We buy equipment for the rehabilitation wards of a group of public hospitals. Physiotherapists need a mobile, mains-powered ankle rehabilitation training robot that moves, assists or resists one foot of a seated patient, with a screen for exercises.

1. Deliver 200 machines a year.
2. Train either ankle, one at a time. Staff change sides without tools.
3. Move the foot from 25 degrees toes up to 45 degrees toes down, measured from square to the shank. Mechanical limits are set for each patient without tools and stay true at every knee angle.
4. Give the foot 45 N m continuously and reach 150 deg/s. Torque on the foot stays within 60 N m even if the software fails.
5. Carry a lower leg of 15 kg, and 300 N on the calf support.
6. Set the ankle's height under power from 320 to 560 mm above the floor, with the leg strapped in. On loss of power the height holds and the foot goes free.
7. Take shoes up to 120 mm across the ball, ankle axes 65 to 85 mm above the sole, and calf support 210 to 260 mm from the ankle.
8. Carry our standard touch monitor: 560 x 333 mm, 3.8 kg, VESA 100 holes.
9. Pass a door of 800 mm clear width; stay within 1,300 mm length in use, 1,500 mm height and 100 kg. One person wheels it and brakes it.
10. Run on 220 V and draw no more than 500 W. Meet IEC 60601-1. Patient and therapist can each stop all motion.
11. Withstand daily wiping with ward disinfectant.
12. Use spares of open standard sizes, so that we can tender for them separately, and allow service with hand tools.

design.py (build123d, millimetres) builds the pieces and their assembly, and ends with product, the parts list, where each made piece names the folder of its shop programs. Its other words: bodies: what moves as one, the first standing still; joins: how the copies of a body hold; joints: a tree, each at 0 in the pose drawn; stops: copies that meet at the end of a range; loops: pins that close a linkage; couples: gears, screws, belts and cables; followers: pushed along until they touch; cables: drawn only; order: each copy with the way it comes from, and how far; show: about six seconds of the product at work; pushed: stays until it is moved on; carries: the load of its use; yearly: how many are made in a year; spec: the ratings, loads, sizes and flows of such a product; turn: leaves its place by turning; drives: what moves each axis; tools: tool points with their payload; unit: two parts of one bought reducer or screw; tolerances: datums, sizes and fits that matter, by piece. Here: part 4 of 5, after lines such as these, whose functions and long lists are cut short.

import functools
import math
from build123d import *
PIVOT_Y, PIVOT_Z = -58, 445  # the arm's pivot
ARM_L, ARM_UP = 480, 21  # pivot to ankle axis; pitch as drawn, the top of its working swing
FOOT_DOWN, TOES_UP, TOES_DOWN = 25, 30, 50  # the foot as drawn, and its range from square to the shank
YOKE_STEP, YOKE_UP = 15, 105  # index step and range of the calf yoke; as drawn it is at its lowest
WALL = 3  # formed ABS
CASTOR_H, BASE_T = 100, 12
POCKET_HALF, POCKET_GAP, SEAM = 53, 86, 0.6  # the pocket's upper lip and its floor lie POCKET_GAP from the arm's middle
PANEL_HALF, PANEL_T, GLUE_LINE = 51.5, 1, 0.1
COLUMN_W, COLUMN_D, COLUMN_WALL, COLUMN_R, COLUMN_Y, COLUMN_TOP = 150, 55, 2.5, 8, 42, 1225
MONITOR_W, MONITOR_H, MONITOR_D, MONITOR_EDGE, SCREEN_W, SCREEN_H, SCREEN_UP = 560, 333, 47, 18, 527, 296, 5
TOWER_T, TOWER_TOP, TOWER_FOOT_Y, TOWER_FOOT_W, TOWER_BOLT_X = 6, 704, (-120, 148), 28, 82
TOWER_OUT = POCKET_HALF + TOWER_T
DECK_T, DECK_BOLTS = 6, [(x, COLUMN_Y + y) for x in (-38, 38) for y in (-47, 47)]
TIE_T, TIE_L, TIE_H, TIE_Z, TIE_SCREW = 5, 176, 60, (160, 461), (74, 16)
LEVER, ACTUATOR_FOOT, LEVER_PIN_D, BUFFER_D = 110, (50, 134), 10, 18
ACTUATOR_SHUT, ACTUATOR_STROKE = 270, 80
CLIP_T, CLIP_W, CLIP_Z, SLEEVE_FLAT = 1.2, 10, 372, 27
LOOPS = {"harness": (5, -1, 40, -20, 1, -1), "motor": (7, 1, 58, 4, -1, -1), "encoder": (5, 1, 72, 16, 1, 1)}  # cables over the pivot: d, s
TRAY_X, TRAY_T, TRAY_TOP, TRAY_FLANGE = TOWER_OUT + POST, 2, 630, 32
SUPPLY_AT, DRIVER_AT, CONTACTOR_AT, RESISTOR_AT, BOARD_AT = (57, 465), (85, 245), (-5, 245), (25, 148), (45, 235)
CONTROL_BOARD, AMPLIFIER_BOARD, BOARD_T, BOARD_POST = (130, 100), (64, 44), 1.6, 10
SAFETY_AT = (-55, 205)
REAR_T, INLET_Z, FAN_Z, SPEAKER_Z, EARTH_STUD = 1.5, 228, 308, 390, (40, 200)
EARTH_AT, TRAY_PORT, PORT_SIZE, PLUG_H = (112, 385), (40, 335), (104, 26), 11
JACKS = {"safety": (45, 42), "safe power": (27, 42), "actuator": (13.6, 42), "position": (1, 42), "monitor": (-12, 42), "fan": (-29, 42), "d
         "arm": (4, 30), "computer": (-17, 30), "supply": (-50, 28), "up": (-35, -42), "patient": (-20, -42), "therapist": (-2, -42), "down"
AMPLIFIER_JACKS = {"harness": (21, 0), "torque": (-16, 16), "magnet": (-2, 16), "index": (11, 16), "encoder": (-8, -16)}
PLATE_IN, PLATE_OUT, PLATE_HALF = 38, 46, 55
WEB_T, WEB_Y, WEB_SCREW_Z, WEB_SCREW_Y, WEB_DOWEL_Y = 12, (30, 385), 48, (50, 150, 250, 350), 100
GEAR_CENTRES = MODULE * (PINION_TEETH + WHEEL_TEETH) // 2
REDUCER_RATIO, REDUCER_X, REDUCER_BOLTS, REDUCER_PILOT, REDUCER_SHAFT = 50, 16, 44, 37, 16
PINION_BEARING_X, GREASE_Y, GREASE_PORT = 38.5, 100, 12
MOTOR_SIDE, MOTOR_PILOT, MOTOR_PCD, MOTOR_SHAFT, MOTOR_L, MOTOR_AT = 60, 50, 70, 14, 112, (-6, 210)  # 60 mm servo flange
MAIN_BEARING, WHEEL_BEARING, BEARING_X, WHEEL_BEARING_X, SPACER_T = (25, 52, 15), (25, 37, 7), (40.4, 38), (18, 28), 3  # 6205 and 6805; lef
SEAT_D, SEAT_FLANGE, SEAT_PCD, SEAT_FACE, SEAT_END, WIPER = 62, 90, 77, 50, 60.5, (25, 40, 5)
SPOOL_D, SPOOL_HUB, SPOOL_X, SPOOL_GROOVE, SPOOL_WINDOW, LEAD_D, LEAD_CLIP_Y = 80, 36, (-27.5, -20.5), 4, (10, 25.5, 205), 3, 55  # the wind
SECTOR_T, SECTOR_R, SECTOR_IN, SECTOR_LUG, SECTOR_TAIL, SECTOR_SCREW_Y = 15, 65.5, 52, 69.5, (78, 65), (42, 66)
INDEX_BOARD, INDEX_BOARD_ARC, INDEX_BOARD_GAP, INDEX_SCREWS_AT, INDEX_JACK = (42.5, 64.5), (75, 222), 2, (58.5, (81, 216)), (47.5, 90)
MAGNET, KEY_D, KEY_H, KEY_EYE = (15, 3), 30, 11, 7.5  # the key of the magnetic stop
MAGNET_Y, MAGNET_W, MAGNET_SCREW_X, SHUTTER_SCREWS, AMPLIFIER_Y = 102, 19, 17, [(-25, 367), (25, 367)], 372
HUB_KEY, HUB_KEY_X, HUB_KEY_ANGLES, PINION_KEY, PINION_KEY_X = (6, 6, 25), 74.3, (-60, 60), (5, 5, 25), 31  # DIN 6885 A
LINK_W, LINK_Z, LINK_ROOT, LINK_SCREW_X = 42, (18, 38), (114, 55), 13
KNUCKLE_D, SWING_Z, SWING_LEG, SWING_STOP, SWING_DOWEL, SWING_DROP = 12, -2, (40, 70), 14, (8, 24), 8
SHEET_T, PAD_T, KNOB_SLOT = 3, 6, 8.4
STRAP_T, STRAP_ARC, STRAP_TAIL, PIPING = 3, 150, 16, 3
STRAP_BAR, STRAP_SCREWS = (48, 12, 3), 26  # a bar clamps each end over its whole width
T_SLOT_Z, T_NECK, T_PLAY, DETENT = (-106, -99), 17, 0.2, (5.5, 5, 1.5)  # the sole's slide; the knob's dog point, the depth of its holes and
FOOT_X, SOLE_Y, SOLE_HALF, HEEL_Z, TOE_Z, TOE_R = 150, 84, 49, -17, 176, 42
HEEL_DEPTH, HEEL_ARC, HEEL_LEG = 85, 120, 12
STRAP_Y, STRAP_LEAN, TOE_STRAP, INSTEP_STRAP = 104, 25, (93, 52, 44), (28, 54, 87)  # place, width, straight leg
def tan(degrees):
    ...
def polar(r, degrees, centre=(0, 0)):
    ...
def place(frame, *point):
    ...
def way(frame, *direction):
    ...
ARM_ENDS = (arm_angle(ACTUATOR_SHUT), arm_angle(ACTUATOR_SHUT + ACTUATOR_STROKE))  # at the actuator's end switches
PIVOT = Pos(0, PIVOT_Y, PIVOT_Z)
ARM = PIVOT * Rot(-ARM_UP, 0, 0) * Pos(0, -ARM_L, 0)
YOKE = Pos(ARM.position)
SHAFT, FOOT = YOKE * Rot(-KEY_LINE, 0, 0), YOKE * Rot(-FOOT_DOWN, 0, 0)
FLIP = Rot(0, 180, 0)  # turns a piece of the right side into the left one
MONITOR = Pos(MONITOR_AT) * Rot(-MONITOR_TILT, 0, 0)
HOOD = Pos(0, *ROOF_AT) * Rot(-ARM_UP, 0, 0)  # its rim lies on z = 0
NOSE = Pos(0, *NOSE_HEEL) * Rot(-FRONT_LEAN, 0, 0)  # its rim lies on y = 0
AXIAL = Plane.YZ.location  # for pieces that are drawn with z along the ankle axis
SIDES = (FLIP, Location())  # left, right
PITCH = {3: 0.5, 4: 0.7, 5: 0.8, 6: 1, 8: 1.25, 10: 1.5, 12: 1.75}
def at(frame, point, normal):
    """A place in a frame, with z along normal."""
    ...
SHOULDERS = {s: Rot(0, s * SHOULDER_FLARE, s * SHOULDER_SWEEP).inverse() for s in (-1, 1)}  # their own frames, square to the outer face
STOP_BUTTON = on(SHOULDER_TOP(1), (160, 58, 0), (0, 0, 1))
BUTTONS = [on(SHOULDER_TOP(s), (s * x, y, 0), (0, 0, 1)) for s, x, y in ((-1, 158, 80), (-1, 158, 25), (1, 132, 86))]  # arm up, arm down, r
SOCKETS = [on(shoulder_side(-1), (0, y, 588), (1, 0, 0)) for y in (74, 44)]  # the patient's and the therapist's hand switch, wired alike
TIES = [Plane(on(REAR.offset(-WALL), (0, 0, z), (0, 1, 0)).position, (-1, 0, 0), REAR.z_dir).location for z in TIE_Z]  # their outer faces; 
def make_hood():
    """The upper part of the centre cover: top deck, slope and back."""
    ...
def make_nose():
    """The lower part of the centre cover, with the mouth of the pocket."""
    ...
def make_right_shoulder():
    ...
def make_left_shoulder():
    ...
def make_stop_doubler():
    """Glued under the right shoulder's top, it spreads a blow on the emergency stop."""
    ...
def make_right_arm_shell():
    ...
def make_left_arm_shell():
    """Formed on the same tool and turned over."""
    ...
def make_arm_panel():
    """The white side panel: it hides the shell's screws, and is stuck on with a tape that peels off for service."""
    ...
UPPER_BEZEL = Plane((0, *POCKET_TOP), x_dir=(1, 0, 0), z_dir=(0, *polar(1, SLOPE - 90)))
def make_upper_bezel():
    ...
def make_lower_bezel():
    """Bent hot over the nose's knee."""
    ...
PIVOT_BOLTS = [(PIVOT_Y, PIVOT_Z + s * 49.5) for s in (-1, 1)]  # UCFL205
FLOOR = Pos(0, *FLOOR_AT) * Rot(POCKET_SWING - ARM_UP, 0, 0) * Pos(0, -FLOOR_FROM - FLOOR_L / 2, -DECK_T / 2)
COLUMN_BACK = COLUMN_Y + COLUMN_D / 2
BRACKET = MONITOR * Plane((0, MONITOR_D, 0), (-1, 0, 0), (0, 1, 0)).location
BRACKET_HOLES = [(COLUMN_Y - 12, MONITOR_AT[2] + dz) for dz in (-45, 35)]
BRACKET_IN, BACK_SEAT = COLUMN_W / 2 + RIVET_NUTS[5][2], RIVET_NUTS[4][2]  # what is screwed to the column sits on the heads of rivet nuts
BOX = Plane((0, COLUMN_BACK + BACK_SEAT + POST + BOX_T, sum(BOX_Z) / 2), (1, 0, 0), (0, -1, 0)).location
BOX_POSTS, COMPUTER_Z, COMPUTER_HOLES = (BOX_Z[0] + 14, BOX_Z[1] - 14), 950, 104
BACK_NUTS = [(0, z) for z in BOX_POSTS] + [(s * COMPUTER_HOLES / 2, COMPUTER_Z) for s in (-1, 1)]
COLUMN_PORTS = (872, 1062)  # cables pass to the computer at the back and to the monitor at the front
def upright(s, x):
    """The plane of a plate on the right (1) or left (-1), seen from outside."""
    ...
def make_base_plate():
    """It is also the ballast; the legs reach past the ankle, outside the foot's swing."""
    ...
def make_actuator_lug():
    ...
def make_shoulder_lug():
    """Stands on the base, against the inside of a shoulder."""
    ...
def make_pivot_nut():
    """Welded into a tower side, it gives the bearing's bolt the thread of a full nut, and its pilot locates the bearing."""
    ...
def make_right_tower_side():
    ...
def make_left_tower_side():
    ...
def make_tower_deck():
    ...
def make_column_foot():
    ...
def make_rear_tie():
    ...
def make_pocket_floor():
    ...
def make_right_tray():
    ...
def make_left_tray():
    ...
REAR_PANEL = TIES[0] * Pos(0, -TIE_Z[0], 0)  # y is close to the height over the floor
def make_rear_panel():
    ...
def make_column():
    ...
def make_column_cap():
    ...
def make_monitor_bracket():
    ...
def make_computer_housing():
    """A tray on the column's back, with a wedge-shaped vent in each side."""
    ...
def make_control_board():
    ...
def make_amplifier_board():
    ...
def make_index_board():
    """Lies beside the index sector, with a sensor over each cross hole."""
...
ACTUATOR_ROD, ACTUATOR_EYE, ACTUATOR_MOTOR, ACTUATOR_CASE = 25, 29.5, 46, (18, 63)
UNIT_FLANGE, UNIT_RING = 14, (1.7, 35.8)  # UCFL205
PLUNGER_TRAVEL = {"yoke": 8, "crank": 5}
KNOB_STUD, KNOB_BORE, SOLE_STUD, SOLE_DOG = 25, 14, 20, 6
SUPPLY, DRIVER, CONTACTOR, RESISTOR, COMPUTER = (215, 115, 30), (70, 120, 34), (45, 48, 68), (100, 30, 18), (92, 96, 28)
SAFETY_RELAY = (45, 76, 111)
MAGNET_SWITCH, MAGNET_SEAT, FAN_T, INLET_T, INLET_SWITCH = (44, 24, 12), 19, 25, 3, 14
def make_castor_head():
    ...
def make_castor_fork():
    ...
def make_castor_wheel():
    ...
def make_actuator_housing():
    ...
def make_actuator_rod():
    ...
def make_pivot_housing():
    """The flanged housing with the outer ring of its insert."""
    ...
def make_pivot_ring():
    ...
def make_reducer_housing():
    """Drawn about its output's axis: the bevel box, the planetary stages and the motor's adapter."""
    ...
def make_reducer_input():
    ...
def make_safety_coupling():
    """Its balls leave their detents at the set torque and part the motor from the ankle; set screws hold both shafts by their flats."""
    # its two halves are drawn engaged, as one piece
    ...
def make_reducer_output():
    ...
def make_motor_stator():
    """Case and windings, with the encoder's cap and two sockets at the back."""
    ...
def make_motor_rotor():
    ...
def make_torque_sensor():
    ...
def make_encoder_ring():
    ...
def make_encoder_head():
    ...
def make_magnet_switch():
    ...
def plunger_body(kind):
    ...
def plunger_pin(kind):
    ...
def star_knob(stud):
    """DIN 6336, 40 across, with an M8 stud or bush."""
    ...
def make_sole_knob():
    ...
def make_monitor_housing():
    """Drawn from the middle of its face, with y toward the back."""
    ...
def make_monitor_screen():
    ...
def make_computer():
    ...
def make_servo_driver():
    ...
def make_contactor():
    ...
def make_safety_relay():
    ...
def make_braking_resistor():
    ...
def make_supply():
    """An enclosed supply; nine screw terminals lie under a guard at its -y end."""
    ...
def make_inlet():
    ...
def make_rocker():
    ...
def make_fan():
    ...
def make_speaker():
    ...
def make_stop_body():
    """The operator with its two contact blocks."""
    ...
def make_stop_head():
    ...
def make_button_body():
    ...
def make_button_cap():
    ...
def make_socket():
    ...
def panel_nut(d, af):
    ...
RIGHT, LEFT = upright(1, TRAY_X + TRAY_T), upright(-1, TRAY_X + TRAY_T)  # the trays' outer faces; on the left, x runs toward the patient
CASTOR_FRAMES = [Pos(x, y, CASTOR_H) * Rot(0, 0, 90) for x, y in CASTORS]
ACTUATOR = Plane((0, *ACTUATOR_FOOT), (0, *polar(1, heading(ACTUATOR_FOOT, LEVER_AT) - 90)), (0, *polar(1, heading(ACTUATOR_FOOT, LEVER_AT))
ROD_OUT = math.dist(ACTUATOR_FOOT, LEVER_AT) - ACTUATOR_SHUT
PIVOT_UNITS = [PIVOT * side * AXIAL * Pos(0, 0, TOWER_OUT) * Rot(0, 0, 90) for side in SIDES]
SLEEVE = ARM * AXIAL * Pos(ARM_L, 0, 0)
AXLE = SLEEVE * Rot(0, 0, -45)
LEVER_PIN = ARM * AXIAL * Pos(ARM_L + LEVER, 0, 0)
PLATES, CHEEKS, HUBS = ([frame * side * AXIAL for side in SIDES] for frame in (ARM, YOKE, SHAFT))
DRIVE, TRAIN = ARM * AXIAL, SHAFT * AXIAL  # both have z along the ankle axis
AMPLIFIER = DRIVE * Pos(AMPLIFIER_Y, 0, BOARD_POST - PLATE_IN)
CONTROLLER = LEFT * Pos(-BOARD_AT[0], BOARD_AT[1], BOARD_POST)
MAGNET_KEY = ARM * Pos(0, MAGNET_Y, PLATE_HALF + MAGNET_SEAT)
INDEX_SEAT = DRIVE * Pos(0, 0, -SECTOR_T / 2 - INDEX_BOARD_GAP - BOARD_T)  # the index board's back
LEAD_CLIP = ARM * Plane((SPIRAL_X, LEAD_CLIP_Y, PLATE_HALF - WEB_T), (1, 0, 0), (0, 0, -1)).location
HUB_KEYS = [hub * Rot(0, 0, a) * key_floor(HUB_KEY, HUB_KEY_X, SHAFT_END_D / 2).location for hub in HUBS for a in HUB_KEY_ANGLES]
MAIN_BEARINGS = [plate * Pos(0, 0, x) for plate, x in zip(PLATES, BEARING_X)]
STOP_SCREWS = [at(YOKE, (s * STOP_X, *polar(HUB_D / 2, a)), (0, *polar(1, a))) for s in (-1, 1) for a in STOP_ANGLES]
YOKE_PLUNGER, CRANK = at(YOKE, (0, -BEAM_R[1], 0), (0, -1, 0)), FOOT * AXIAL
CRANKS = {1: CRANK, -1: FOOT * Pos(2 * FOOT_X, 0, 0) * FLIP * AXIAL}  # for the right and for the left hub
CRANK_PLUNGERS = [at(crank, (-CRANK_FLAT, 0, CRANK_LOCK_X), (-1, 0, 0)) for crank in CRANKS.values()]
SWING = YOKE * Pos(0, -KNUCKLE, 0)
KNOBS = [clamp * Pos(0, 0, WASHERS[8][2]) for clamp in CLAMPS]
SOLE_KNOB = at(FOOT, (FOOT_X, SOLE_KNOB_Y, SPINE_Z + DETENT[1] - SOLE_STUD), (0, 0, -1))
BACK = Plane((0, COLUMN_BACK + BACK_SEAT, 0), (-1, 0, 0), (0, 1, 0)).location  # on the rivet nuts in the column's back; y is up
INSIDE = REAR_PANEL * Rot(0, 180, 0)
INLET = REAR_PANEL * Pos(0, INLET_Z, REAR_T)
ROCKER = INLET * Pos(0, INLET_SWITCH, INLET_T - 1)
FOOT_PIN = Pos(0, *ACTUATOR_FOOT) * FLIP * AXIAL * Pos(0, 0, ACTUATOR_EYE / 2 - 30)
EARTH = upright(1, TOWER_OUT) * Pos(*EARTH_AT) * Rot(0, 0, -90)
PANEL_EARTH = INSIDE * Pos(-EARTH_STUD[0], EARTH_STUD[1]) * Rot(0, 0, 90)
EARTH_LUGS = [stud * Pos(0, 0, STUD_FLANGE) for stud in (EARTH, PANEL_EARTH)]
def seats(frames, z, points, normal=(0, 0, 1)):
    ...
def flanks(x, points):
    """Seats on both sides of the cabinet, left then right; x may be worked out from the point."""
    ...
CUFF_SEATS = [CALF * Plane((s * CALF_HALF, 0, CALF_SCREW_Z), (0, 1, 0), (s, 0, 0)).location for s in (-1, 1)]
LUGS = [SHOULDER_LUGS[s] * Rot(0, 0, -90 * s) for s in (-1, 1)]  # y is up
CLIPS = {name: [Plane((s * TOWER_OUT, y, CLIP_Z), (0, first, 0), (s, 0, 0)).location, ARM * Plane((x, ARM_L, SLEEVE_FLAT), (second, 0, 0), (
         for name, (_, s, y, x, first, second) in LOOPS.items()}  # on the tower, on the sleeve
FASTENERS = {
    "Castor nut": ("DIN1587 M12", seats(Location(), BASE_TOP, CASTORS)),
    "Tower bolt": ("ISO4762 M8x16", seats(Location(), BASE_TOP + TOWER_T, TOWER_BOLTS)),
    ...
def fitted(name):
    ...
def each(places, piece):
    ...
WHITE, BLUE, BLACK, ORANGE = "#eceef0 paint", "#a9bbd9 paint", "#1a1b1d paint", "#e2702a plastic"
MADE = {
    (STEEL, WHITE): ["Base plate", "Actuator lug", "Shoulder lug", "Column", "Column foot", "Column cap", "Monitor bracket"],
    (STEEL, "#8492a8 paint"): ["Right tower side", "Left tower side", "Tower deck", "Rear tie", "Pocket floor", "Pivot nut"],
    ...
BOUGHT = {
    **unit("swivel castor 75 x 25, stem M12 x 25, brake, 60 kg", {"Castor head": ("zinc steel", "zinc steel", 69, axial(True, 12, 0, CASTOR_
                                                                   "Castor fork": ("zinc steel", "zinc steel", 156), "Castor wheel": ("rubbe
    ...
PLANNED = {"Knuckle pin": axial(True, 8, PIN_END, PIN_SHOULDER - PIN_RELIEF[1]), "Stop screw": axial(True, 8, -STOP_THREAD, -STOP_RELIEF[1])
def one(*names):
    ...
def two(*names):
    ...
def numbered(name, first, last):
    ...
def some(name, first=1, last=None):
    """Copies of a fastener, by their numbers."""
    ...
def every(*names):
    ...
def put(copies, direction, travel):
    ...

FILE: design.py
def drive_in(name, first=1, last=None, travel=45, sense=1):
    """Steps that bring fasteners in along their own axes, those of one direction together."""
    ways = {}
    for copy in some(name, first, last):
        ways.setdefault(tuple(v + 0 for v in way(FASTENERS[name][1][int(copy.split("-")[-1]) - 1], 0, 0, sense)), []).append(copy)
    return [step for direction, copies in ways.items() for step in put(copies, direction, travel)]


def group(name, first, steps, direction, travel):
    return [{"group": name, "steps": [{"put": first if isinstance(first, list) else [first]}, *steps]}, *put([f"@{name}"], direction, travel)]


def out(frame, sense=1):
    return way(frame, 0, 0, sense)


def sides(*names, travel):
    """The left copy from the left and the right copy from the right."""
    return [step for name in names for k, direction in ((1, X_LEFT), (2, X_RIGHT)) for step in put([f"{name}-{k}"], direction, travel)]


def hinge(name, parent, child, frame, axis, span=None, **words):
    return {"name": name, "type": "hinge", "on": parent, "moves": child, "at": place(frame, 0, 0, 0), "axis": way(frame, *axis), **({"range": span} if span else {}), **words}


def slide(name, parent, child, frame, axis, span, **words):
    return {**hinge(name, parent, child, frame, axis, span, **words), "type": "slide"}


X_RIGHT, X_LEFT, UP, DOWN, FORE, AFT = (1, 0, 0), (-1, 0, 0), (0, 0, 1), (0, 0, -1), (0, -1, 0), (0, 1, 0)
CORNERS = ("front left", "front right", "rear left", "rear right")
KNOB_LOOSE = 360 * SWING_DROP / PITCH[8]  # degrees that let the swing arm's dowel out of its hole
SOLE_LOOSE = 360 * (DETENT[1] - 1) / PITCH[8]  # degrees that draw the sole knob's point back into the spine's groove
BUTTON_NAMES = ("arm up", "arm down", "reset")


def seat_steps(k, direction):
    return group(f"bearing seat {k}", f"Bearing seat-{k}", put([f"Wiper seal-{k}"], direction, 20), direction, 70) + drive_in("Seat screw", 6 * k - 5, 6 * k)


def earth_steps(k, frame):
    return put([f"Earth lug-{k}"], out(frame), 20) + put([f"Earth nut-{k}"], out(frame), 20)


def fitting_steps(body, cap, nut, frame):
    return put([body, *cap], out(frame), 60) + put([nut], out(frame, -1), 50)


ARM_STEPS = [
    *drive_in("Web dowel", 1, 2), *group("top web", "Arm web-2", put(one("Lead cable clip"), out(LEAD_CLIP), 20) + drive_in("Clip screw", 7), X_RIGHT, 90),
    *put(one("Arm web", "Pivot sleeve", "Lever block"), X_RIGHT, 100), *drive_in("Plate screw", 1, 14),
    *group("gear motor", one("Reducer housing", "Reducer input", "Reducer output"), [
        *put(one("Safety coupling"), out(MOTOR), 60), *drive_in("Input screw"), *put(one("Ankle motor stator", "Ankle motor rotor"), out(MOTOR), 50), *drive_in("Motor screw", travel=140), *drive_in("Coupling screw"),
        {"put": one("Pinion key"), "path": [way(PINION, 5, 0, 0), [40, 0, 0]]}, *put(one("Pinion"), X_RIGHT, 40), *put(one("Pinion bearing outer ring", "Pinion bearing inner ring"), X_RIGHT, 20)], X_RIGHT, 120),
    *drive_in("Reducer screw"), *put(one("Encoder head"), X_RIGHT, 90), *drive_in("Encoder screw", travel=100),
    *drive_in("Board standoff", 5, 8, 90), *put(one("Amplifier board"), X_RIGHT, 90), *drive_in("Board screw", 5, 8, 90), *seat_steps(1, X_LEFT),
    *group("shaft", "Output shaft-1", [
        *put(one("Torque sensor"), X_RIGHT, 110), *drive_in("Sensor screw", travel=90), *put(one("Lead spool"), X_LEFT, 80), *put(one("Encoder ring"), X_LEFT, 70),
        *put(one("Main bearing outer ring", "Main bearing inner ring"), X_LEFT, 60), *put(["Wheel bearing-1"], X_RIGHT, 80), *put(["Bearing spacer-1"], X_RIGHT, 80),
        *put(["Wheel bearing-2"], X_RIGHT, 80), *put(["Bearing spacer-2"], X_RIGHT, 80), *put(one("Gear wheel"), X_RIGHT, 80), *drive_in("Wheel screw", travel=90),
        *put(["Main bearing outer ring-2", "Main bearing inner ring-2"], X_RIGHT, 60)], X_RIGHT, 150),
    *put(["Arm plate-2"], X_RIGHT, 60), *drive_in("Web dowel", 3, 4), *drive_in("Plate screw", 15, 28), *put(one("Wave spring"), X_RIGHT, 50), *seat_steps(2, X_RIGHT),
    *group("sector", "Index sector-1", put(two("Board spacer"), X_LEFT, 10) + put(one("Index board"), X_LEFT, 10) + drive_in("Index screw", travel=20), way(ARM, 0, -1, 0), 150), *drive_in("Sector screw"),
    *put(one("Magnetic stop switch"), out(ARM), 30), *drive_in("Switch screw"),
    *put(["Small cable clip-2", "Small cable clip-4", "Large cable clip-2"], out(ARM), 50), *drive_in("Clip screw", 4, 6),
    *put(one("Lower shutter"), out(ARM, -1), 80), *put(one("Upper shutter"), out(ARM), 80), *drive_in("Shutter screw", travel=20),
    *put(one("Left arm shell"), X_LEFT, 100), *put(one("Right arm shell"), X_RIGHT, 100), *drive_in("Shell screw"), *sides("Arm panel", travel=60)]
ORDER = [
    {"put": one("Base plate")}, *put(one("Actuator lug") + two("Shoulder lug"), UP, 40),
    *[step for k in range(1, 5) for step in put([f"Castor head-{k}", f"Castor fork-{k}", f"Castor wheel-{k}"], DOWN, 40)], *drive_in("Castor nut"),
    *put(one("Actuator housing", "Actuator rod"), UP, 50), *put(one("Actuator pin"), X_LEFT, 60), *drive_in("Actuator washer"), *drive_in("Actuator nut"),
    *group("tower", "Left tower side-1", put(one("Pocket floor"), X_RIGHT, 30) + put(one("Right tower side"), X_RIGHT, 30) + put(one("Tower deck"), UP, 30) + put(two("Rear tie"), AFT, 30)
           + put(two("Pivot nut"), X_RIGHT, 20) + put(["Pivot nut-3", "Pivot nut-4"], X_LEFT, 20) + put(one("Earth stud"), X_RIGHT, 20), UP, 330),
    *drive_in("Tower bolt"), *earth_steps(1, EARTH),
    *group("arm", "Arm plate-1", ARM_STEPS, way(ARM, 0, -1, 0), 450), *put(one("Pivot axle"), X_RIGHT, 200), *sides("Axle spacer", travel=60),
    *put(["Pivot bearing housing-1", "Pivot bearing ring-1"], X_LEFT, 50), *put(["Pivot bearing housing-2", "Pivot bearing ring-2"], X_RIGHT, 50), *drive_in("Pivot washer"),
    *put(two("Spring washer"), X_LEFT, 20), *put(["Spring washer-3", "Spring washer-4"], X_RIGHT, 20), *drive_in("Pivot bolt"),
    *drive_in("Axle set screw", travel=250), *drive_in("Grub screw", travel=20), *drive_in("Lever pin", travel=160), *drive_in("Lever set screw"), *sides("Buffer", travel=40),
    *put(["Small cable clip-1"], X_LEFT, 20), *put(["Small cable clip-3", "Large cable clip-1"], X_RIGHT, 20), *drive_in("Clip screw", 1, 3),
    *group("column", "Column foot-1", put(one("Column"), UP, 30) + put(one("Column cap"), UP, 30), UP, 40), *drive_in("Column bolt"),
    *drive_in("Short standoff"), *drive_in("Hood standoff"), *drive_in("Nose standoff"),
    *group("hood", "Hood-1", put(one("Upper bezel"), UPPER_BEZEL.z_dir, 20), UP, 800), *drive_in("Hood screw"),
    *group("nose", "Nose-1", put(one("Lower bezel"), FORE, 40), (0, -1, -0.04), 560), *drive_in("Nose screw"),
    *group("left tray", "Left tray-1", [*drive_in("Board nut"), *drive_in("Cover nut", 1, 3), *put(["Port edging-1"], X_LEFT, 20),
                                        *put(one("Logic supply"), X_LEFT, 50), *drive_in("Supply screw", 1, 4), *drive_in("Board standoff", 1, 4), *put(one("Control board"), X_LEFT, 40), *drive_in("Board screw", 1, 4)], X_LEFT, 240),
    *group("right tray", "Right tray-1", [*drive_in("Unit nut"), *drive_in("Cover nut", 4, 6), *put(["Port edging-2"], X_RIGHT, 20),
                                          *put(one("Drive supply", "Servo driver", "Contactor", "Braking resistor", "Safety relay"), X_RIGHT, 50), *drive_in("Supply screw", 5, 8), *drive_in("Unit screw", travel=130)], X_RIGHT, 240),
    *drive_in("Tray screw"), *[{"put": some("Tray foot screw", first, first + 1), "path": [[0, 0, 16], [s * 200, 0, 0]]} for first, s in ((1, -1), (3, 1))],
    *put(["Grommet-1"] + numbered("Small rivet nut", 1, 4), AFT, 20), *put(["Grommet-2"], FORE, 20), *put(two("Large rivet nut"), X_LEFT, 20), *put(numbered("Large rivet nut", 3, 4), X_RIGHT, 20),
    *group("monitor", one("Monitor housing", "Monitor screen"), put(one("Monitor bracket"), out(BRACKET), 30) + drive_in("Monitor screw", travel=100), FORE, 120), *drive_in("Bracket screw"),
    *put(one("Computer"), AFT, 40), *drive_in("Computer screw"), *drive_in("Housing standoff"), *put(one("Computer housing"), AFT, 60), *drive_in("Housing screw"),
    *sides("Friction washer", travel=50), *group("left cheek", "Yoke cheek-1", put(["Yoke bush-1"], X_RIGHT, 20), X_LEFT, 50), *group("beam", "Yoke beam-1", drive_in("Cheek dowel"), X_RIGHT, 150),
    *group("right cheek", "Yoke cheek-2", put(["Yoke bush-2"], X_LEFT, 20), X_RIGHT, 50), *drive_in("Cheek screw"), *put(one("Yoke plunger body", "Yoke plunger pin"), FORE, 50),
    *[step for k, key in enumerate(HUB_KEYS, 1) for step in put([f"Hub key-{k}"], out(key), 20)], *sides("Hub", "Hub nose", travel=40), *drive_in("Hub screw"),
    *[step for k, screw in enumerate(STOP_SCREWS, 1) for step in put([f"Stop screw-{k}"], out(screw), 20)],
    *group("left shoulder", "Left shoulder-1", [step for k in (1, 2) for step in fitting_steps(f"Button body-{k}", [f"Button cap-{k}"], f"Button nut-{k}", BUTTONS[k - 1])
                                                + fitting_steps(f"Socket-{k}", [], f"Socket nut-{k}", SOCKETS[k - 1])], X_LEFT, 240),
    *group("right shoulder", "Right shoulder-1", put(one("Stop doubler"), out(STOP_BUTTON, -1), 30) + fitting_steps("Button body-3", ["Button cap-3"], "Button nut-3", BUTTONS[2])
           + fitting_steps("Emergency stop body-1", one("Emergency stop head"), "Emergency stop nut-1", STOP_BUTTON), X_RIGHT, 240), *drive_in("Cover screw"),
    *group("rear panel", "Rear panel-1", [*put(["Earth stud-2"], out(INSIDE), 20), *put(one("Mains inlet", "Mains rocker"), out(REAR_PANEL), 40), *put(one("Fan", "Speaker"), out(INSIDE), 40), *drive_in("Inlet screw"), *drive_in("Speaker screw"), *drive_in("Fan screw"),
                                          *drive_in("Panel nut"), *drive_in("Fan nut"), *earth_steps(2, PANEL_EARTH)], out(REAR_PANEL), 140), *drive_in("Panel screw"),
    *group("calf support", "Knuckle arm-1", [
        *put(one("Knuckle pin"), UP, 70), *group("swing arm", "Swing arm-1", put(one("Swing dowel"), UP, 30), DOWN, 50), *drive_in("Knob washer", 1, 1), *put(one("Knuckle knob"), DOWN, 50),
        *put(one("Calf rail"), DOWN, 30), *drive_in("Rail screw"),
        *group("cuff", "Calf saddle-1", [*put(one("Calf tray"), UP, 20), *drive_in("Saddle screw", travel=90), *drive_in("Cuff stud", travel=20, sense=-1), *put(one("Calf pad"), UP, 80), *put(one("Calf tongue"), X_RIGHT, 140),
                                         {"put": one("Calf strap"), "in_place": "wound"}, *sides("Strap bar", travel=20), *drive_in("Cuff nut")], UP, 100),
        *drive_in("Knob washer", 2, 2), *put(["Slide knob-1"], DOWN, 40)], UP, 120), *drive_in("Knuckle screw"),
    *group("foot support", "Heel bridge-1", [
        *drive_in("Bridge dowel", sense=-1), *group("right crank", "Right foot crank-1", drive_in("Drive pin", 1, 3, sense=-1), X_LEFT, 30),
        *group("left crank", "Left foot crank-1", drive_in("Drive pin", 4, 6, sense=-1), X_RIGHT, 30), *drive_in("Bridge screw"),
        *group("foot plate", "Foot plate-1", [*put(one("Heel cup"), way(SOLE, 0, -1, 0), 70), *put(one("Foot spine"), out(SOLE), 120), *drive_in("Spine screw", travel=100), *put(one("Sole pad"), out(SOLE, -1), 100),
                                              *put(one("Heel pad"), out(SOLE, -1), 100), *put(one("Toe tongue", "Instep tongue"), way(STRAPS[0], 0, 1, 0), 120), *put(one("Toe strap", "Instep strap"), way(STRAPS[0], 0, 1, 0), 120),
                                              *put(["Strap bar-3", "Strap bar-5"], X_LEFT, 20), *put(["Strap bar-4", "Strap bar-6"], X_RIGHT, 20), *drive_in("Strap screw"), *drive_in("Strap nut", travel=15)], out(SOLE), 200),
        *put(one("Sole knob"), out(SOLE_KNOB), 40)], X_RIGHT, 60),
    *[step for k, plunger in enumerate(CRANK_PLUNGERS, 1) for step in put([f"Crank plunger body-{k}", f"Crank plunger pin-{k}"], out(plunger), 40)],
    *group("stop key", "Stop key-1", put(one("Magnet"), out(ARM, -1), 10), out(ARM), 30)]


def route(d, finish, *corners):
    """A cable along straights between corners (point, or body and point), bent to a little over three diameters."""
    corners = [(c[0], Vector(c[1])) if isinstance(c[0], str) else ("frame", Vector(c)) for c in corners]
    runs = [(b - a).normalized() for (_, a), (_, b) in zip(corners, corners[1:])]
    through = [(*corners[0], runs[0])]
    for (body, corner), before, after in zip(corners[1:], runs, runs[1:]):
        cut = 3.25 * d * tan(before.get_angle(after) / 2)
        through += [(body, corner - before * cut, before), (body, corner + after * cut, after)]
    through.append((*corners[-1], runs[-1]))
    return {"d": d, "finish": finish, "through": [[body, [round(v, 2) for v in p], [round(v, 4) for v in run]] for body, p, run in through]}


def in_arm(*points):
    return [("arm", place(ARM, *p)) for p in points]


def jack(name, lane):
    """From a plug of the control board straight out to its lane."""
    x, y, z = place(CONTROLLER, *JACKS[name], PLUG_H)
    return [(x, y, z), (-lane, y, z)]


def to_port(name, level, x):
    """From a plug up to the port in the left tray, and through it as far as x."""
    plug, corner = jack(name, LANES[level])
    return [plug, corner, (corner[0], plug[1], PORT_Z[level]), (x, plug[1], PORT_Z[level])]


def over_pivot(name, low, high):
    """From a tray's port up through a clip on the tower, in at its window, and in a loop for the arm's swing to a clip on the pivot sleeve."""
    d, s, y, x = LOOPS[name][:4]
    lift = d / 2 + CLIP_T
    return [(s * (TOWER_OUT + lift), y, low), (s * (TOWER_OUT + lift), y, CLIP_Z + 11), (s * (GAP - 3), y, CLIP_Z + 35), (s * (GAP - 3), y, high), (x, y, high), (x, *polar(95, 48, (PIVOT_Y, PIVOT_Z))),
            *in_arm((x, ARM_L + 42, SLEEVE_FLAT + lift), (x, ARM_L - 45, SLEEVE_FLAT + lift))]


def under(frame, depth, lead):
    return [place(frame, 0, 0, -depth - lead), place(frame, 0, 0, -depth)]


def terminal(s, k, drop):
    """Terminal k of a supply, and the corner below it."""
    x, y, z = s * (TRAY_X + TRAY_T + 12.5), SUPPLY_AT[0] + 9.5 * k, SUPPLY_AT[1] - SUPPLY[0] / 2
    return [(x, y, z + 7), (x, y, drop)]


def amplifier(name, x):
    _, y, z = place(ARM.inverse() * AMPLIFIER, *AMPLIFIER_JACKS[name], 0)
    return [(BOARD_POST - PLATE_IN + PLUG_H, y, z), (x, y, z)]


def spiral():
    """Two turns in the spool's groove, which wind and unwind over the 185 degrees that ankle and yoke give the shaft together."""
    return [(body, place(frame, SPIRAL_X, *polar(38 - (a - 90) / 58, a))) for body, frame, turn in (("arm", ARM, range(90, 481, 30)), ("shaft", SHAFT, range(510, 871, 30))) for a in turn]


def to_safety_relay(x, y, z):
    """Down to the safety relay's terminals from a corner above them."""
    return [(x, SAFETY_AT[0] + y, z), (x, SAFETY_AT[0] + y, SAFETY_AT[1] + SAFETY_RELAY[1] / 2)]


def piping(body, frame, r, width, leg):
    """The pale cord that is sewn along both edges of a strap."""
    reach, centre = r + 1.5 * STRAP_T + PIPING / 2, (STRAP_T / 2, 0)
    path = [((centre[0] - reach, STRAP_BAR[1] - leg), 90)] + [(polar(reach, a, centre), a - 90) for a in range(180, 179 - STRAP_ARC, -30)]
    return [{"d": PIPING, "finish": "#c8cbcf fabric", "through": [[body, place(frame, *p, s * (width - PIPING) / 2), way(frame, *polar(1, a), 0)] for p, a in path]} for s in (-1, 1)]


SENSOR_LEAD = [(SPIRAL_X, SPOOL_WINDOW[1], SPOOL_WINDOW[2] - 10), (-18, SPOOL_WINDOW[1], SPOOL_WINDOW[2] + 10), (-18, 40.5, 230), (-2, 40.5, 230), (5, 33, 230)]  # x, radius and angle: out of the window, between two screws and over the flange
LEAD_Z, INDEX_PLUG = PLATE_HALF - WEB_T - CLIP_T - LEAD_D / 2, polar(*INDEX_JACK)
PORT_Z, LANES, GAP, INNER = (TRAY_PORT[1] - 6, TRAY_PORT[1] + 6), (134, 148), (TOWER_OUT + TRAY_X) / 2, 40
DRIVER_Z, CONTACTOR_Z = ([spot[1] + s * size[1] / 2 for s in (-1, 1)] for spot, size in ((DRIVER_AT, DRIVER), (CONTACTOR_AT, CONTACTOR)))
MAINS, POWER, SIGNAL = "black rubber", "red plastic", "grey plastic"
COMPUTER_FOOT, RISER_Z, PORT_BEND = COMPUTER_Z - COMPUTER[1] / 2, 655, COLUMN_BACK + 21
# Mains, 220 V 2.5 A: inlet with fuse and switch, a three-core lead to each supply, earth wires to the studs that are welded to tower and rear panel.
# 48 V 7.3 A, drive supply: contactor, servo driver (6 A, 11 A peak), braking resistor. The ankle motor (5.5 A, 11 A peak) and its
#   encoder have a cable each from the driver over the pivot. The ankle has no brake: it lets go when power fails.
# 24 V 8.8 A, logic supply: control board, and from its plugs the safety relay, fan, computer, monitor and the actuator (4 A, with its own 5 A fuse,
#   a soft start, a limit of 5.5 A, two relays and its potentiometer). CAN joins board, driver and computer; the computer drives monitor and speaker.
# 5 V 0.5 A, control board: the arm's harness to the amplifier board, and from there torque sensor, ankle encoder (RS-422) and index board.
#   The ankle's angle is the encoder's reading less the yoke's index.
# Stop circuit, 24 V: each of the safety relay's two channels runs through a contact of the emergency stop, of the magnetic stop and of the control
#   board's permit relay, which drops at 55 N m, on a broken sensor lead, or when the controller hangs. The safety relay's three contacts feed the
#   contactor's coil, the driver's safe torque off and the actuator; reset closes them only if the contactor's mirror contact shows it open.
# The arm moves only while its up or down button is held and the index board finds the yoke's plunger out.
# All cables but the earth wires have two cores or more.
CABLES = [
    *[route(6, MAINS, place(INLET, -s * 7, 14, -24), place(INLET, -s * 7, 14, -55), (s * INNER, SUPPLY_AT[0] + 9.5, TRAY_PORT[1] + 3), *terminal(s, 1, TRAY_PORT[1] + 3)[::-1]) for s in (-1, 1)],
    route(3, "#7fa82c plastic", place(INLET, 0, -12, -24), place(INLET, 0, -12, -55), (TOWER_OUT + 12, 92, 290), place(EARTH_LUGS[0], 45, 0, 2.5), place(EARTH_LUGS[0], 18.3, 0, 2.5)),
    route(3, "#7fa82c plastic", place(INLET, 4, -12, -24), place(INLET, 4, -12, -38), place(EARTH_LUGS[1], 60, 0, 33), place(EARTH_LUGS[1], 42, 0, 2.5), place(EARTH_LUGS[1], 18.3, 0, 2.5)),
    route(5, POWER, *terminal(1, 4, 338), (150, SUPPLY_AT[0] + 38, 338), (150, CONTACTOR_AT[0], 310), (150, CONTACTOR_AT[0], CONTACTOR_Z[1])),
    route(5, POWER, (122, CONTACTOR_AT[0], CONTACTOR_Z[0]), (122, CONTACTOR_AT[0], 165), (122, 62, 165), (122, 62, DRIVER_Z[0])),
    route(4, POWER, (106, 68, DRIVER_Z[0]), (106, 68, RESISTOR_AT[1] + RESISTOR[1] / 2)),
    route(7, "#d9641e plastic", (120, 58, DRIVER_Z[1]), (120, 58, PORT_Z[0]), *over_pivot("motor", PORT_Z[0], 572), *in_arm((10, 385, 11), (10, MOTOR_AT[1] + MOTOR_L + 8, 11))),
    route(5, "#2f7d4a plastic", (120, 72, DRIVER_Z[1]), (120, 72, PORT_Z[0]), *over_pivot("encoder", PORT_Z[0], 574), *in_arm((10, 375, -11), (10, MOTOR_AT[1] + MOTOR_L + 8, -11))),
    route(5, POWER, *terminal(-1, 4, 338), (-162, SUPPLY_AT[0] + 38, 338), *jack("supply", 162)[::-1]),
    route(3, SIGNAL, *to_port("driver", 0, 108), (108, BOARD_AT[0] - JACKS["driver"][0], DRIVER_Z[1])),
    route(4, SIGNAL, *to_port("safety", 0, 176), *to_safety_relay(176, -12, 300)),
    route(4, POWER, *to_port("safe power", 0, 192), *to_safety_relay(192, -12, 300)),
    route(4, SIGNAL, *to_safety_relay(112, 14, 295)[::-1], (112, 8, 295), (112, 8, CONTACTOR_Z[1])),
    route(3, SIGNAL, (136, SAFETY_AT[0], SAFETY_AT[1] - SAFETY_RELAY[1] / 2), (136, SAFETY_AT[0], 146), (136, 105, 146), (116, 105, 165), (116, 105, DRIVER_Z[0])),
    route(4, POWER, *to_safety_relay(160, 10, 300)[::-1], (160, 0, 520), *under(STOP_BUTTON, 47, 40)),
    route(4, SIGNAL, *to_safety_relay(140, 10, 300)[::-1], (140, 10, 520), *under(BUTTONS[2], 37, 40)),
    route(5, MAINS, *to_port("actuator", 0, -GAP), (-GAP, 4, 290), (-GAP, 4, 186), ("actuator", place(ACTUATOR, -ACTUATOR_MOTOR, 34, 54))),
    route(2.5, MAINS, *to_port("fan", 0, -INNER), place(INSIDE, 30, FAN_Z + 20, 45), place(INSIDE, 30, FAN_Z + 30, FAN_T)),
    *[route(4, SIGNAL, *jack(name, 172), *under(spot, 37, 40)) for name, spot in zip(("up", "down"), BUTTONS)],
    *[route(3, SIGNAL, *jack(name, 186), *under(spot, 16, 28)) for name, spot in zip(("patient", "therapist"), SOCKETS)],
    route(5, SIGNAL, *to_port("arm", 1, -GAP)[:-1], *over_pivot("harness", PORT_Z[1], 554), *in_arm((0, 422, 0), *amplifier("harness", 0)[::-1])),
    route(3, SIGNAL, *in_arm(*amplifier("torque", -7), (-7, 330, 36.5), (SPIRAL_X, 110, LEAD_Z), (SPIRAL_X, LEAD_CLIP_Y - 20, LEAD_Z)), *spiral(), *[("shaft", place(SHAFT, x, *polar(r, a))) for x, r, a in SENSOR_LEAD]),
    route(3, SIGNAL, *in_arm(*amplifier("encoder", -5), (-5, 335, -36.5), (-32, 260, -36.5), (-32, -36, -36.5), (-32, -36, -12))),
    route(2.5, SIGNAL, *in_arm(*amplifier("magnet", -3), (0, 330, 36.5), (0, MAGNET_Y, 36.5), (0, MAGNET_Y, PLATE_HALF))),
    route(2.5, SIGNAL, *in_arm(*amplifier("index", 1), (11, 330, 37), (11, 26, 37), (11, *INDEX_PLUG), (PLUG_H - SECTOR_T / 2 - INDEX_BOARD_GAP - BOARD_T, *INDEX_PLUG))),
    route(5, SIGNAL, *to_port("computer", 1, -GAP), (-GAP, 62, RISER_Z), (-22, 50, RISER_Z), (-22, 42, 780), (-4, 42, COLUMN_PORTS[0] - 3), (-4, PORT_BEND, COLUMN_PORTS[0] - 3), (-4, PORT_BEND, COMPUTER_FOOT)),
    route(4, MAINS, *to_port("monitor", 0, -GAP + 7), (-GAP + 7, 57, RISER_Z + 10), (-12, 48, RISER_Z + 10), (-12, 48, 900), (-4, 42, COLUMN_PORTS[1]), place(MONITOR, -4, MONITOR_D, -90)),
    route(5, MAINS, (4, PORT_BEND, COMPUTER_FOOT), (4, PORT_BEND, COLUMN_PORTS[0] - 3), (4, 42, COLUMN_PORTS[0] - 3), (4, 42, COLUMN_PORTS[1]), place(MONITOR, 4, MONITOR_D, -90)),
    route(4, SIGNAL, (0, PORT_BEND - 3, COMPUTER_FOOT), (0, PORT_BEND - 3, COLUMN_PORTS[0] + 4), (0, 52, COLUMN_PORTS[0] + 4), (20, 48, 800), (20, 48, 660), (20, 92, 600), place(INSIDE, -15, SPEAKER_Z, 50), place(INSIDE, -15, SPEAKER_Z, 33)),
    route(2.5, ORANGE, ("arm", place(MAGNET_KEY, 0, 6, KEY_EYE)), ("arm", place(MAGNET_KEY, 0, -25, KEY_EYE)), *in_arm((0, 20, 74), (0, -20, 73), (-3, -55, 55)), *[("yoke", place(YOKE, *p)) for p in ((-25, -85, 46), (-30, -163, 27), (-38, -209, 18), (-46, -262, 17), (-52, -311, 26))]),
    *piping("cuff", CALF_STRAP, CALF_HALF, *CALF_BAND), *piping("foot plate", STRAPS[0], BALL_OUT, *TOE_STRAP[1:]), *piping("foot plate", STRAPS[1], SOLE_OUT, *INSTEP_STRAP[1:]),
]

if __name__ == "__main__":
    assembly = Compound(children=[
        Pos(0, 0, CASTOR_H) * make_base_plate(),  # Base plate-1

        Pos(-TOWER_T / 2, *ACTUATOR_FOOT) * AXIAL * make_actuator_lug(),  # Actuator lug-1
        *each(LUGS, make_shoulder_lug()),  # Shoulder lug
        *each(CASTOR_FRAMES, make_castor_head()),  # Castor head
        *each(CASTOR_FRAMES, make_castor_fork()),  # Castor fork
        *each(CASTOR_FRAMES, make_castor_wheel()),  # Castor wheel
        upright(1, POCKET_HALF) * make_right_tower_side(),  # Right tower side-1
        upright(-1, POCKET_HALF) * make_left_tower_side(),  # Left tower side-1
        *each(flanks(POCKET_HALF, PIVOT_BOLTS), make_pivot_nut()),  # Pivot nut
        *each(flanks(TOWER_OUT + UNIT_FLANGE + WASHERS[12][2], PIVOT_BOLTS), make_spring_washer()),  # Spring washer
        *each(CLIPS["harness"] + CLIPS["encoder"], p_clip(LOOPS["harness"][0])),  # Small cable clip
        *each(CLIPS["motor"], p_clip(LOOPS["motor"][0])),  # Large cable clip
        LEAD_CLIP * p_clip(LEAD_D),  # Lead cable clip-1
        Pos(0, 0, TOWER_TOP) * make_tower_deck(),  # Tower deck-1
        *each([tie * Pos(0, 0, -TIE_T) for tie in TIES], make_rear_tie()),  # Rear tie
        FLOOR * make_pocket_floor(),  # Pocket floor-1
        *each(PIVOT_UNITS, make_pivot_housing()),  # Pivot bearing housing
        *each(PIVOT_UNITS, make_pivot_ring()),  # Pivot bearing ring
        ACTUATOR * make_actuator_housing(),  # Actuator housing-1
        ACTUATOR * Pos(0, 0, ROD_OUT) * make_actuator_rod(),  # Actuator rod-1
        FOOT_PIN * make_shoulder_screw(),  # Actuator pin-1
        Pos(0, 0, TOWER_TOP + DECK_T) * make_column_foot(),  # Column foot-1
        Pos(0, COLUMN_Y, 0) * make_column(),  # Column-1
        Pos(0, COLUMN_Y, COLUMN_TOP) * make_column_cap(),  # Column cap-1
        *each([at(Location(), (0, COLUMN_Y + s * COLUMN_D / 2, z), (0, s, 0)) for s, z in zip((1, -1), COLUMN_PORTS)], make_grommet()),  # Grommet
        *each(seats(BACK, -BACK_SEAT, BACK_NUTS), rivet_nut(4)),  # Small rivet nut
        *each(flanks(COLUMN_W / 2, BRACKET_HOLES), rivet_nut(5)),  # Large rivet nut
        BRACKET * make_monitor_bracket(),  # Monitor bracket-1
        MONITOR * make_monitor_housing(),  # Monitor housing-1
        MONITOR * make_monitor_screen(),  # Monitor screen-1
        BACK * Pos(0, COMPUTER_Z, 0) * make_computer(),  # Computer-1
        BOX * make_computer_housing(),  # Computer housing-1
        HOOD * make_hood(),  # Hood-1
        NOSE * make_nose(),  # Nose-1
        UPPER_BEZEL.location * make_upper_bezel(),  # Upper bezel-1
        Location() * make_lower_bezel(),  # Lower bezel-1
        SHOULDERS[1] * make_right_shoulder(),  # Right shoulder-1
        SHOULDERS[-1] * make_left_shoulder(),  # Left shoulder-1
        STOP_BUTTON * make_stop_body(),  # Emergency stop body-1
        STOP_BUTTON * make_stop_head(),  # Emergency stop head-1
        STOP_BUTTON * make_stop_doubler(),  # Stop doubler-1
        STOP_BUTTON * Pos(0, 0, -WALL - GLUE_LINE) * panel_nut(22, 27),  # Emergency stop nut-1
        *each(BUTTONS, make_button_body()),  # Button body
        *each(BUTTONS, make_button_cap()),  # Button cap
        *each(BUTTONS, panel_nut(22, 25)),  # Button nut
        *each(SOCKETS, make_socket()),  # Socket
        *each(SOCKETS, panel_nut(9, 12)),  # Socket nut
        upright(1, TRAY_X) * make_right_tray(),  # Right tray-1
        upright(-1, TRAY_X) * make_left_tray(),  # Left tray-1
        *each([upright(s, TRAY_X) * Pos(s * TRAY_PORT[0], TRAY_PORT[1]) for s in (-1, 1)], make_port_edging()),  # Port edging
        RIGHT * Pos(*SUPPLY_AT) * make_supply(),  # Drive supply-1
        LEFT * Pos(-SUPPLY_AT[0], SUPPLY_AT[1]) * make_supply(),  # Logic supply-1
        RIGHT * Pos(*DRIVER_AT) * make_servo_driver(),  # Servo driver-1
        RIGHT * Pos(*CONTACTOR_AT) * make_contactor(),  # Contactor-1
        RIGHT * Pos(*RESISTOR_AT) * make_braking_resistor(),  # Braking resistor-1
        RIGHT * Pos(*SAFETY_AT) * make_safety_relay(),  # Safety relay-1
        CONTROLLER * make_control_board(),  # Control board-1
        *each([EARTH, PANEL_EARTH], make_earth_stud()),  # Earth stud
        *each(EARTH_LUGS, make_earth_lug()),  # Earth lug
        *each([lug * Pos(0, 0, LUG_SHEET) for lug in EARTH_LUGS], make_earth_nut()),  # Earth nut
        REAR_PANEL * make_rear_panel(),  # Rear panel-1
        INLET * make_inlet(),  # Mains inlet-1
        ROCKER * Rot(0, -9, 0) * make_rocker(),  # Mains rocker-1
        INSIDE * Pos(0, FAN_Z, 0) * make_fan(),  # Fan-1
        INSIDE * Pos(0, SPEAKER_Z, 0) * make_speaker(),  # Speaker-1
        *each(PLATES, make_arm_plate()),  # Arm plate
        *each([ARM * side for side in SIDES], make_arm_web()),  # Arm web
        SLEEVE * make_pivot_sleeve(),  # Pivot sleeve-1
        AXLE * make_pivot_axle(),  # Pivot axle-1
        *each(seats(PLATES, PLATE_OUT, [(ARM_L, 0)]), make_axle_spacer()),  # Axle spacer
        ARM * make_lever_block(),  # Lever block-1
        *each([LEVER_PIN * side * Pos(0, 0, PLATE_OUT + 1) for side in SIDES], make_buffer()),  # Buffer
        ARM * FLIP * make_lower_shutter(),  # Lower shutter-1
        ARM * make_upper_shutter(),  # Upper shutter-1
        ARM * FLIP * make_left_arm_shell(),  # Left arm shell-1
        ARM * make_right_arm_shell(),  # Right arm shell-1
        *each([ARM * side for side in SIDES], make_arm_panel()),  # Arm panel
        DRIVE * make_index_sector(),  # Index sector-1
        INDEX_SEAT * make_index_board(),  # Index board-1
        *each(seats(INDEX_SEAT, BOARD_T, INDEX_SCREWS), make_board_spacer()),  # Board spacer
        ARM * Pos(0, MAGNET_Y, PLATE_HALF) * make_magnet_switch(),  # Magnetic stop switch-1
        MAGNET_KEY * make_stop_key(),  # Stop key-1
        MAGNET_KEY * make_magnet(),  # Magnet-1
        AMPLIFIER * make_amplifier_board(),  # Amplifier board-1
        MOTOR * make_motor_stator(),  # Ankle motor stator-1
        MOTOR * make_motor_rotor(),  # Ankle motor rotor-1
        DRIVE * Pos(GEAR_CENTRES, 0, 0) * make_reducer_housing(),  # Reducer housing-1
        MOTOR * make_reducer_input(),  # Reducer input-1
        MOTOR * make_safety_coupling(),  # Safety coupling-1
        PINION * make_reducer_output(),  # Reducer output-1
        PINION * key_floor(PINION_KEY, PINION_KEY_X, REDUCER_SHAFT / 2).location * parallel_key(PINION_KEY),  # Pinion key-1
        PINION * make_pinion(),  # Pinion-1
        PINION * Pos(0, 0, PINION_BEARING_X) * make_pinion_outer_ring(),  # Pinion bearing outer ring-1
        PINION * Pos(0, 0, PINION_BEARING_X) * make_pinion_inner_ring(),  # Pinion bearing inner ring-1
        *each(PLATES, make_bearing_seat()),  # Bearing seat
        *each(MAIN_BEARINGS, make_main_outer_ring()),  # Main bearing outer ring
        *each(MAIN_BEARINGS, make_main_inner_ring()),  # Main bearing inner ring
        MAIN_BEARINGS[1] * Pos(0, 0, MAIN_BEARING[2]) * make_wave_spring(),  # Wave spring-1
        *each(seats(PLATES, SEAT_END - WIPER[2], [(0, 0)]), make_wiper()),  # Wiper seal
        TRAIN * make_output_shaft(),  # Output shaft-1
        TRAIN * make_torque_sensor(),  # Torque sensor-1
        TRAIN * make_gear_wheel(),  # Gear wheel-1
        *each([TRAIN * Pos(0, 0, x) for x in WHEEL_BEARING_X], make_wheel_bearing()),  # Wheel bearing
        *each([TRAIN * Pos(0, 0, x + WHEEL_BEARING[2]) for x in WHEEL_BEARING_X], make_bearing_spacer()),  # Bearing spacer
        TRAIN * make_encoder_ring(),  # Encoder ring-1
        TRAIN * make_lead_spool(),  # Lead spool-1
        DRIVE * make_encoder_head(),  # Encoder head-1
        *each(HUB_KEYS, parallel_key(HUB_KEY)),  # Hub key
        *each(HUBS, make_hub()),  # Hub
        *each(HUBS, make_hub_nose()),  # Hub nose
        *each(CHEEKS, make_yoke_cheek()),  # Yoke cheek
        *each(CHEEKS, make_yoke_bush()),  # Yoke bush
        *each([plate * Pos(0, 0, SEAT_FACE) for plate in PLATES], make_friction_washer()),  # Friction washer
        *each(STOP_SCREWS, make_stop_screw()),  # Stop screw
        YOKE * make_yoke_beam(),  # Yoke beam-1
        YOKE_PLUNGER * plunger_body("yoke"),  # Yoke plunger body-1
        YOKE_PLUNGER * plunger_pin("yoke"),  # Yoke plunger pin-1
        YOKE * make_knuckle_arm(),  # Knuckle arm-1
        SWING * make_knuckle_pin(),  # Knuckle pin-1
        SWING * make_swing_arm(),  # Swing arm-1
        at(SWING, (SWING_STOP, 0, LINK_Z[0] + SWING_DROP + 2), (0, 0, -1)) * make_hardened_dowel(),  # Swing dowel-1
        KNOBS[0] * star_knob(0),  # Knuckle knob-1
        SWING * make_calf_rail(),  # Calf rail-1
        CALF * make_calf_saddle(),  # Calf saddle-1
        CALF * make_calf_tray(),  # Calf tray-1
        CALF * Pos(0, 0, SHEET_T) * make_calf_pad(),  # Calf pad-1
        CALF_STRAP * make_calf_strap(),  # Calf strap-1
        CALF_STRAP * make_calf_tongue(),  # Calf tongue-1
        KNOBS[1] * star_knob(KNOB_STUD),  # Slide knob-1
        SOLE_KNOB * make_sole_knob(),  # Sole knob-1
        CRANKS[1] * make_right_foot_crank(),  # Right foot crank-1
        CRANKS[-1] * make_left_foot_crank(),  # Left foot crank-1
        *each(CRANK_PLUNGERS, plunger_body("crank")),  # Crank plunger body
        *each(CRANK_PLUNGERS, plunger_pin("crank")),  # Crank plunger pin
        FOOT * make_heel_bridge(),  # Heel bridge-1
        CRANK * Pos(0, 0, FOOT_X) * make_foot_spine(),  # Foot spine-1
        SOLE * make_foot_plate(),  # Foot plate-1
        HEEL * Pos(0, 0, SHEET_T - HEEL_DEPTH / 2) * make_heel_cup(),  # Heel cup-1
        HEEL * Pos(0, 0, -PAD_T - HEEL_PAD / 2) * make_heel_pad(),  # Heel pad-1
        SOLE * Pos(0, 0, -PAD_T) * make_sole_pad(),  # Sole pad-1
        STRAPS[0] * make_toe_strap(),  # Toe strap-1
        STRAPS[1] * make_instep_strap(),  # Instep strap-1
        STRAPS[0] * make_toe_tongue(),  # Toe tongue-1
        STRAPS[1] * make_instep_tongue(),  # Instep tongue-1
        *each([seat * Pos(0, 0, STRAP_T) for seat in CUFF_SEATS + STRAP_SEATS], make_strap_bar()),  # Strap bar
        *fitted("Castor nut"),  # Castor nut
        *fitted("Tower bolt"),  # Tower bolt
        *fitted("Actuator washer"),  # Actuator washer
        *fitted("Actuator nut"),  # Actuator nut
        *fitted("Pivot washer"),  # Pivot washer
        *fitted("Pivot bolt"),  # Pivot bolt
        *fitted("Axle set screw"),  # Axle set screw
        *fitted("Grub screw"),  # Grub screw
        *fitted("Coupling screw"),  # Coupling screw
        *fitted("Input screw"),  # Input screw
        *fitted("Lever set screw"),  # Lever set screw
        *fitted("Lever pin"),  # Lever pin
        *fitted("Clip screw"),  # Clip screw
        *fitted("Column bolt"),  # Column bolt
        *fitted("Short standoff"),  # Short standoff
        *fitted("Housing standoff"),  # Housing standoff
        *fitted("Hood standoff"),  # Hood standoff
        *fitted("Nose standoff"),  # Nose standoff
        *fitted("Hood screw"),  # Hood screw
        *fitted("Nose screw"),  # Nose screw
        *fitted("Tray screw"),  # Tray screw
        *fitted("Tray foot screw"),  # Tray foot screw
        *fitted("Supply screw"),  # Supply screw
        *fitted("Unit screw"),  # Unit screw
        *fitted("Unit nut"),  # Unit nut
        *fitted("Computer screw"),  # Computer screw
        *fitted("Board nut"),  # Board nut
        *fitted("Board standoff"),  # Board standoff
        *fitted("Board screw"),  # Board screw
        *fitted("Cover screw"),  # Cover screw
        *fitted("Cover nut"),  # Cover nut
        *fitted("Panel screw"),  # Panel screw
        *fitted("Inlet screw"),  # Inlet screw
        *fitted("Speaker screw"),  # Speaker screw
        *fitted("Fan screw"),  # Fan screw
        *fitted("Panel nut"),  # Panel nut
        *fitted("Fan nut"),  # Fan nut
        *fitted("Monitor screw"),  # Monitor screw
        *fitted("Bracket screw"),  # Bracket screw
        *fitted("Housing screw"),  # Housing screw
        *fitted("Web dowel"),  # Web dowel
        *fitted("Plate screw"),  # Plate screw
        *fitted("Reducer screw"),  # Reducer screw
        *fitted("Motor screw"),  # Motor screw
        *fitted("Seat screw"),  # Seat screw
        *fitted("Sensor screw"),  # Sensor screw
        *fitted("Wheel screw"),  # Wheel screw
        *fitted("Encoder screw"),  # Encoder screw
        *fitted("Sector screw"),  # Sector screw
        *fitted("Switch screw"),  # Switch screw
        *fitted("Index screw"),  # Index screw
        *fitted("Shutter screw"),  # Shutter screw
        *fitted("Shell screw"),  # Shell screw
        *fitted("Hub screw"),  # Hub screw
        *fitted("Cheek dowel"),  # Cheek dowel
        *fitted("Cheek screw"),  # Cheek screw
        *fitted("Knuckle screw"),  # Knuckle screw
        *fitted("Knob washer"),  # Knob washer
        *fitted("Rail screw"),  # Rail screw
        *fitted("Saddle screw"),  # Saddle screw
        *fitted("Cuff stud"),  # Cuff stud
        *fitted("Cuff nut"),  # Cuff nut
        *fitted("Drive pin"),  # Drive pin
        *fitted("Bridge dowel"),  # Bridge dowel
        *fitted("Bridge screw"),  # Bridge screw
        *fitted("Spine screw"),  # Spine screw
        *fitted("Strap screw"),  # Strap screw
        *fitted("Strap nut"),  # Strap nut
    ])

product = {
    "name": "Seated ankle rehabilitation training robot",
    "yearly": 200,
    "pieces": {**{name: {"folder": name.lower().replace(" ", "_"), "material": material, "finish": finish, **({"threads": PLANNED[name]} if name in PLANNED else {})}
                  for (material, finish), names in MADE.items() for name in names}, **BOUGHT},
    "bodies": {
        "frame": one("Base plate"),
        "arm": two("Arm plate", "Arm web", "Buffer", "Axle spacer", "Arm panel", "Bearing seat", "Main bearing outer ring", "Wiper seal", "Friction washer", "Pivot bearing ring", "Board spacer")
        + one("Left arm shell", "Right arm shell", "Lower shutter", "Upper shutter", "Pivot sleeve", "Pivot axle", "Lever block", "Index sector", "Index board", "Magnetic stop switch", "Stop key", "Magnet",
              "Amplifier board", "Ankle motor stator", "Reducer housing", "Encoder head", "Wave spring", "Pinion bearing outer ring", "Lead cable clip")
        + every("Axle set screw", "Grub screw", "Lever pin", "Lever set screw", "Web dowel", "Plate screw", "Reducer screw", "Motor screw", "Seat screw", "Encoder screw", "Sector screw", "Index screw", "Switch screw", "Shutter screw", "Shell screw")
        + some("Board standoff", 5) + some("Board screw", 5) + some("Clip screw", 4) + ["Small cable clip-2", "Small cable clip-4", "Large cable clip-2"],
        "actuator": one("Actuator housing"),
        "actuator rod": one("Actuator rod"),
        "rotor": one("Ankle motor rotor", "Safety coupling", "Reducer input", "Coupling screw", "Input screw"),
        "pinion": one("Reducer output", "Pinion key", "Pinion", "Pinion bearing inner ring"),
        "shaft": one("Output shaft", "Torque sensor", "Gear wheel", "Encoder ring", "Lead spool") + two("Main bearing inner ring", "Wheel bearing", "Bearing spacer", "Hub", "Hub nose") + numbered("Hub key", 1, 4)
        + every("Sensor screw", "Wheel screw", "Hub screw"),
        "yoke": two("Yoke cheek", "Yoke bush") + one("Yoke beam", "Yoke plunger body", "Knuckle arm", "Knuckle pin") + numbered("Stop screw", 1, 4) + every("Cheek dowel", "Cheek screw", "Knuckle screw"),
        "yoke plunger": one("Yoke plunger pin"),
        "knuckle knob": one("Knuckle knob", "Knob washer"),
        "swing arm": one("Swing arm", "Calf rail", "Swing dowel") + every("Rail screw"),
        "cuff": one("Calf saddle", "Calf tray", "Calf pad", "Calf strap", "Calf tongue", "Slide knob") + ["Knob washer-2"] + two("Strap bar") + every("Saddle screw", "Cuff stud", "Cuff nut"),
        "crank": one("Right foot crank", "Left foot crank", "Heel bridge") + two("Crank plunger body") + every("Drive pin", "Bridge dowel", "Bridge screw"),
        "crank plunger": ["Crank plunger pin-1"],
        "left crank plunger": ["Crank plunger pin-2"],
        "sole knob": one("Sole knob"),
        "foot plate": one("Foot spine", "Foot plate", "Heel cup", "Heel pad", "Sole pad", "Toe strap", "Toe tongue", "Instep strap", "Instep tongue")
        + numbered("Strap bar", 3, 6) + every("Spine screw", "Strap screw", "Strap nut"),
        "stop button": one("Emergency stop head"),
        "mains switch": one("Mains rocker"),
        **{f"{name} button": [f"Button cap-{k}"] for k, name in enumerate(BUTTON_NAMES, 1)},
        **{f"{corner} {part}": [f"Castor {part}-{k}"] for k, corner in enumerate(CORNERS, 1) for part in ("fork", "wheel")},
    },
    "joins": [
        *[[a, b, "weld"] for a, b in (one("Base plate", "Actuator lug"), one("Column", "Column foot"), one("Column", "Column cap"), one("Foot plate", "Heel cup"), *zip(two("Earth stud"), one("Right tower side", "Rear panel")))],
        *[[side, other, "weld"] for side in one("Left tower side", "Right tower side") for other in one("Tower deck", "Pocket floor") + two("Rear tie")],
        *[[copy, "Base plate-1", "weld"] for copy in two("Shoulder lug")], *[[f"Pivot nut-{k}", "Left tower side-1" if k < 3 else "Right tower side-1", "weld"] for k in range(1, 5)],
        *[[a, b, "glue"] for a, b in (one("Upper bezel", "Hood"), one("Stop doubler", "Right shoulder"), one("Magnet", "Stop key"), one("Encoder ring", "Output shaft"), one("Lower bezel", "Nose"), one("Calf pad", "Calf tray"), one("Sole pad", "Foot plate"), one("Heel pad", "Heel cup"), *zip(two("Arm panel"), one("Left arm shell", "Right arm shell")))],
        *[[a, b, "glue"] for a, b in (one("Main bearing outer ring", "Bearing seat"), one("Pinion", "Reducer output"), *zip(two("Friction washer"), two("Bearing seat")))],
        *[[a, b, "press"] for inner, outer in (("Wiper seal", "Bearing seat"), ("Yoke bush", "Yoke cheek")) for a, b in zip(two(inner), two(outer))],
        *[[copy, "Output shaft-1", "press"] for copy in two("Main bearing inner ring", "Wheel bearing") + one("Lead spool")], [*one("Pinion bearing inner ring", "Pinion"), "press"],
        *[[copy, f"Arm plate-{1 + k // 2}", "press"] for k, copy in enumerate(every("Web dowel"))],
        *[[copy, f"{host}-1", "press"] for host, copies in (("Right foot crank", some("Drive pin", 1, 3)), ("Left foot crank", some("Drive pin", 4)), ("Heel bridge", every("Bridge dowel")),
                                                           ("Yoke beam", every("Cheek dowel")), ("Calf tray", every("Cuff stud")),
                                                           ("Left tray", every("Board nut") + some("Cover nut", 1, 3)), ("Right tray", every("Unit nut") + some("Cover nut", 4))) for copy in copies],
        *[[copy, "Column-1", "crimp"] for name in ("Small rivet nut", "Large rivet nut") for copy in numbered(name, 1, 4)],
        *[[copy, "Lever pin-1", "press"] for copy in two("Buffer")], [*one("Knuckle pin", "Knuckle arm"), "press"], [*one("Swing dowel", "Swing arm"), "press"],
        *[[copy, "Column-1", "snap"] for copy in two("Grommet")], *[[a, b, "snap"] for a, b in zip(two("Port edging"), one("Left tray", "Right tray"))], [*one("Magnet", "Magnetic stop switch"), "magnet"],
    ],
    "joints": [
        hinge("arm", "frame", "arm", PIVOT, X_RIGHT, [round(ARM_ENDS[0] + 0.1, 1), round(ARM_ENDS[1] - 0.1, 1)]),
        hinge("actuator swing", "frame", "actuator", Pos(0, *ACTUATOR_FOOT), X_RIGHT, [-2, 1.5]),
        slide("actuator stroke", "actuator", "actuator rod", ACTUATOR, UP, [round(-ROD_OUT, 2), round(ACTUATOR_STROKE - ROD_OUT, 2)]),
        hinge("shank", "arm", "yoke", YOKE, X_LEFT, [0, YOKE_UP], after={"yoke plunger": PLUNGER_TRAVEL["yoke"]}, holds_by=one("Yoke plunger pin", "Index sector")),
        # the ankle's range and stops turn with the yoke; they are given for its index as drawn
        hinge("ankle", "arm", "shaft", YOKE, X_LEFT, [-FOOT_DOWN - TOES_UP, TOES_DOWN - FOOT_DOWN]),
        hinge("pinion", "arm", "pinion", PINION, DOWN),
        hinge("ankle rotor", "arm", "rotor", MOTOR, UP),
        slide("yoke plunger", "yoke", "yoke plunger", YOKE_PLUNGER, UP, [0, PLUNGER_TRAVEL["yoke"]], holds_by=one("Yoke plunger pin", "Yoke plunger body")),
        {**hinge("knuckle knob", "yoke", "knuckle knob", SWING, DOWN, [0, 360 * KNOB_BORE / PITCH[8]], comes_out=True), "type": "screw", "pitch": PITCH[8]},
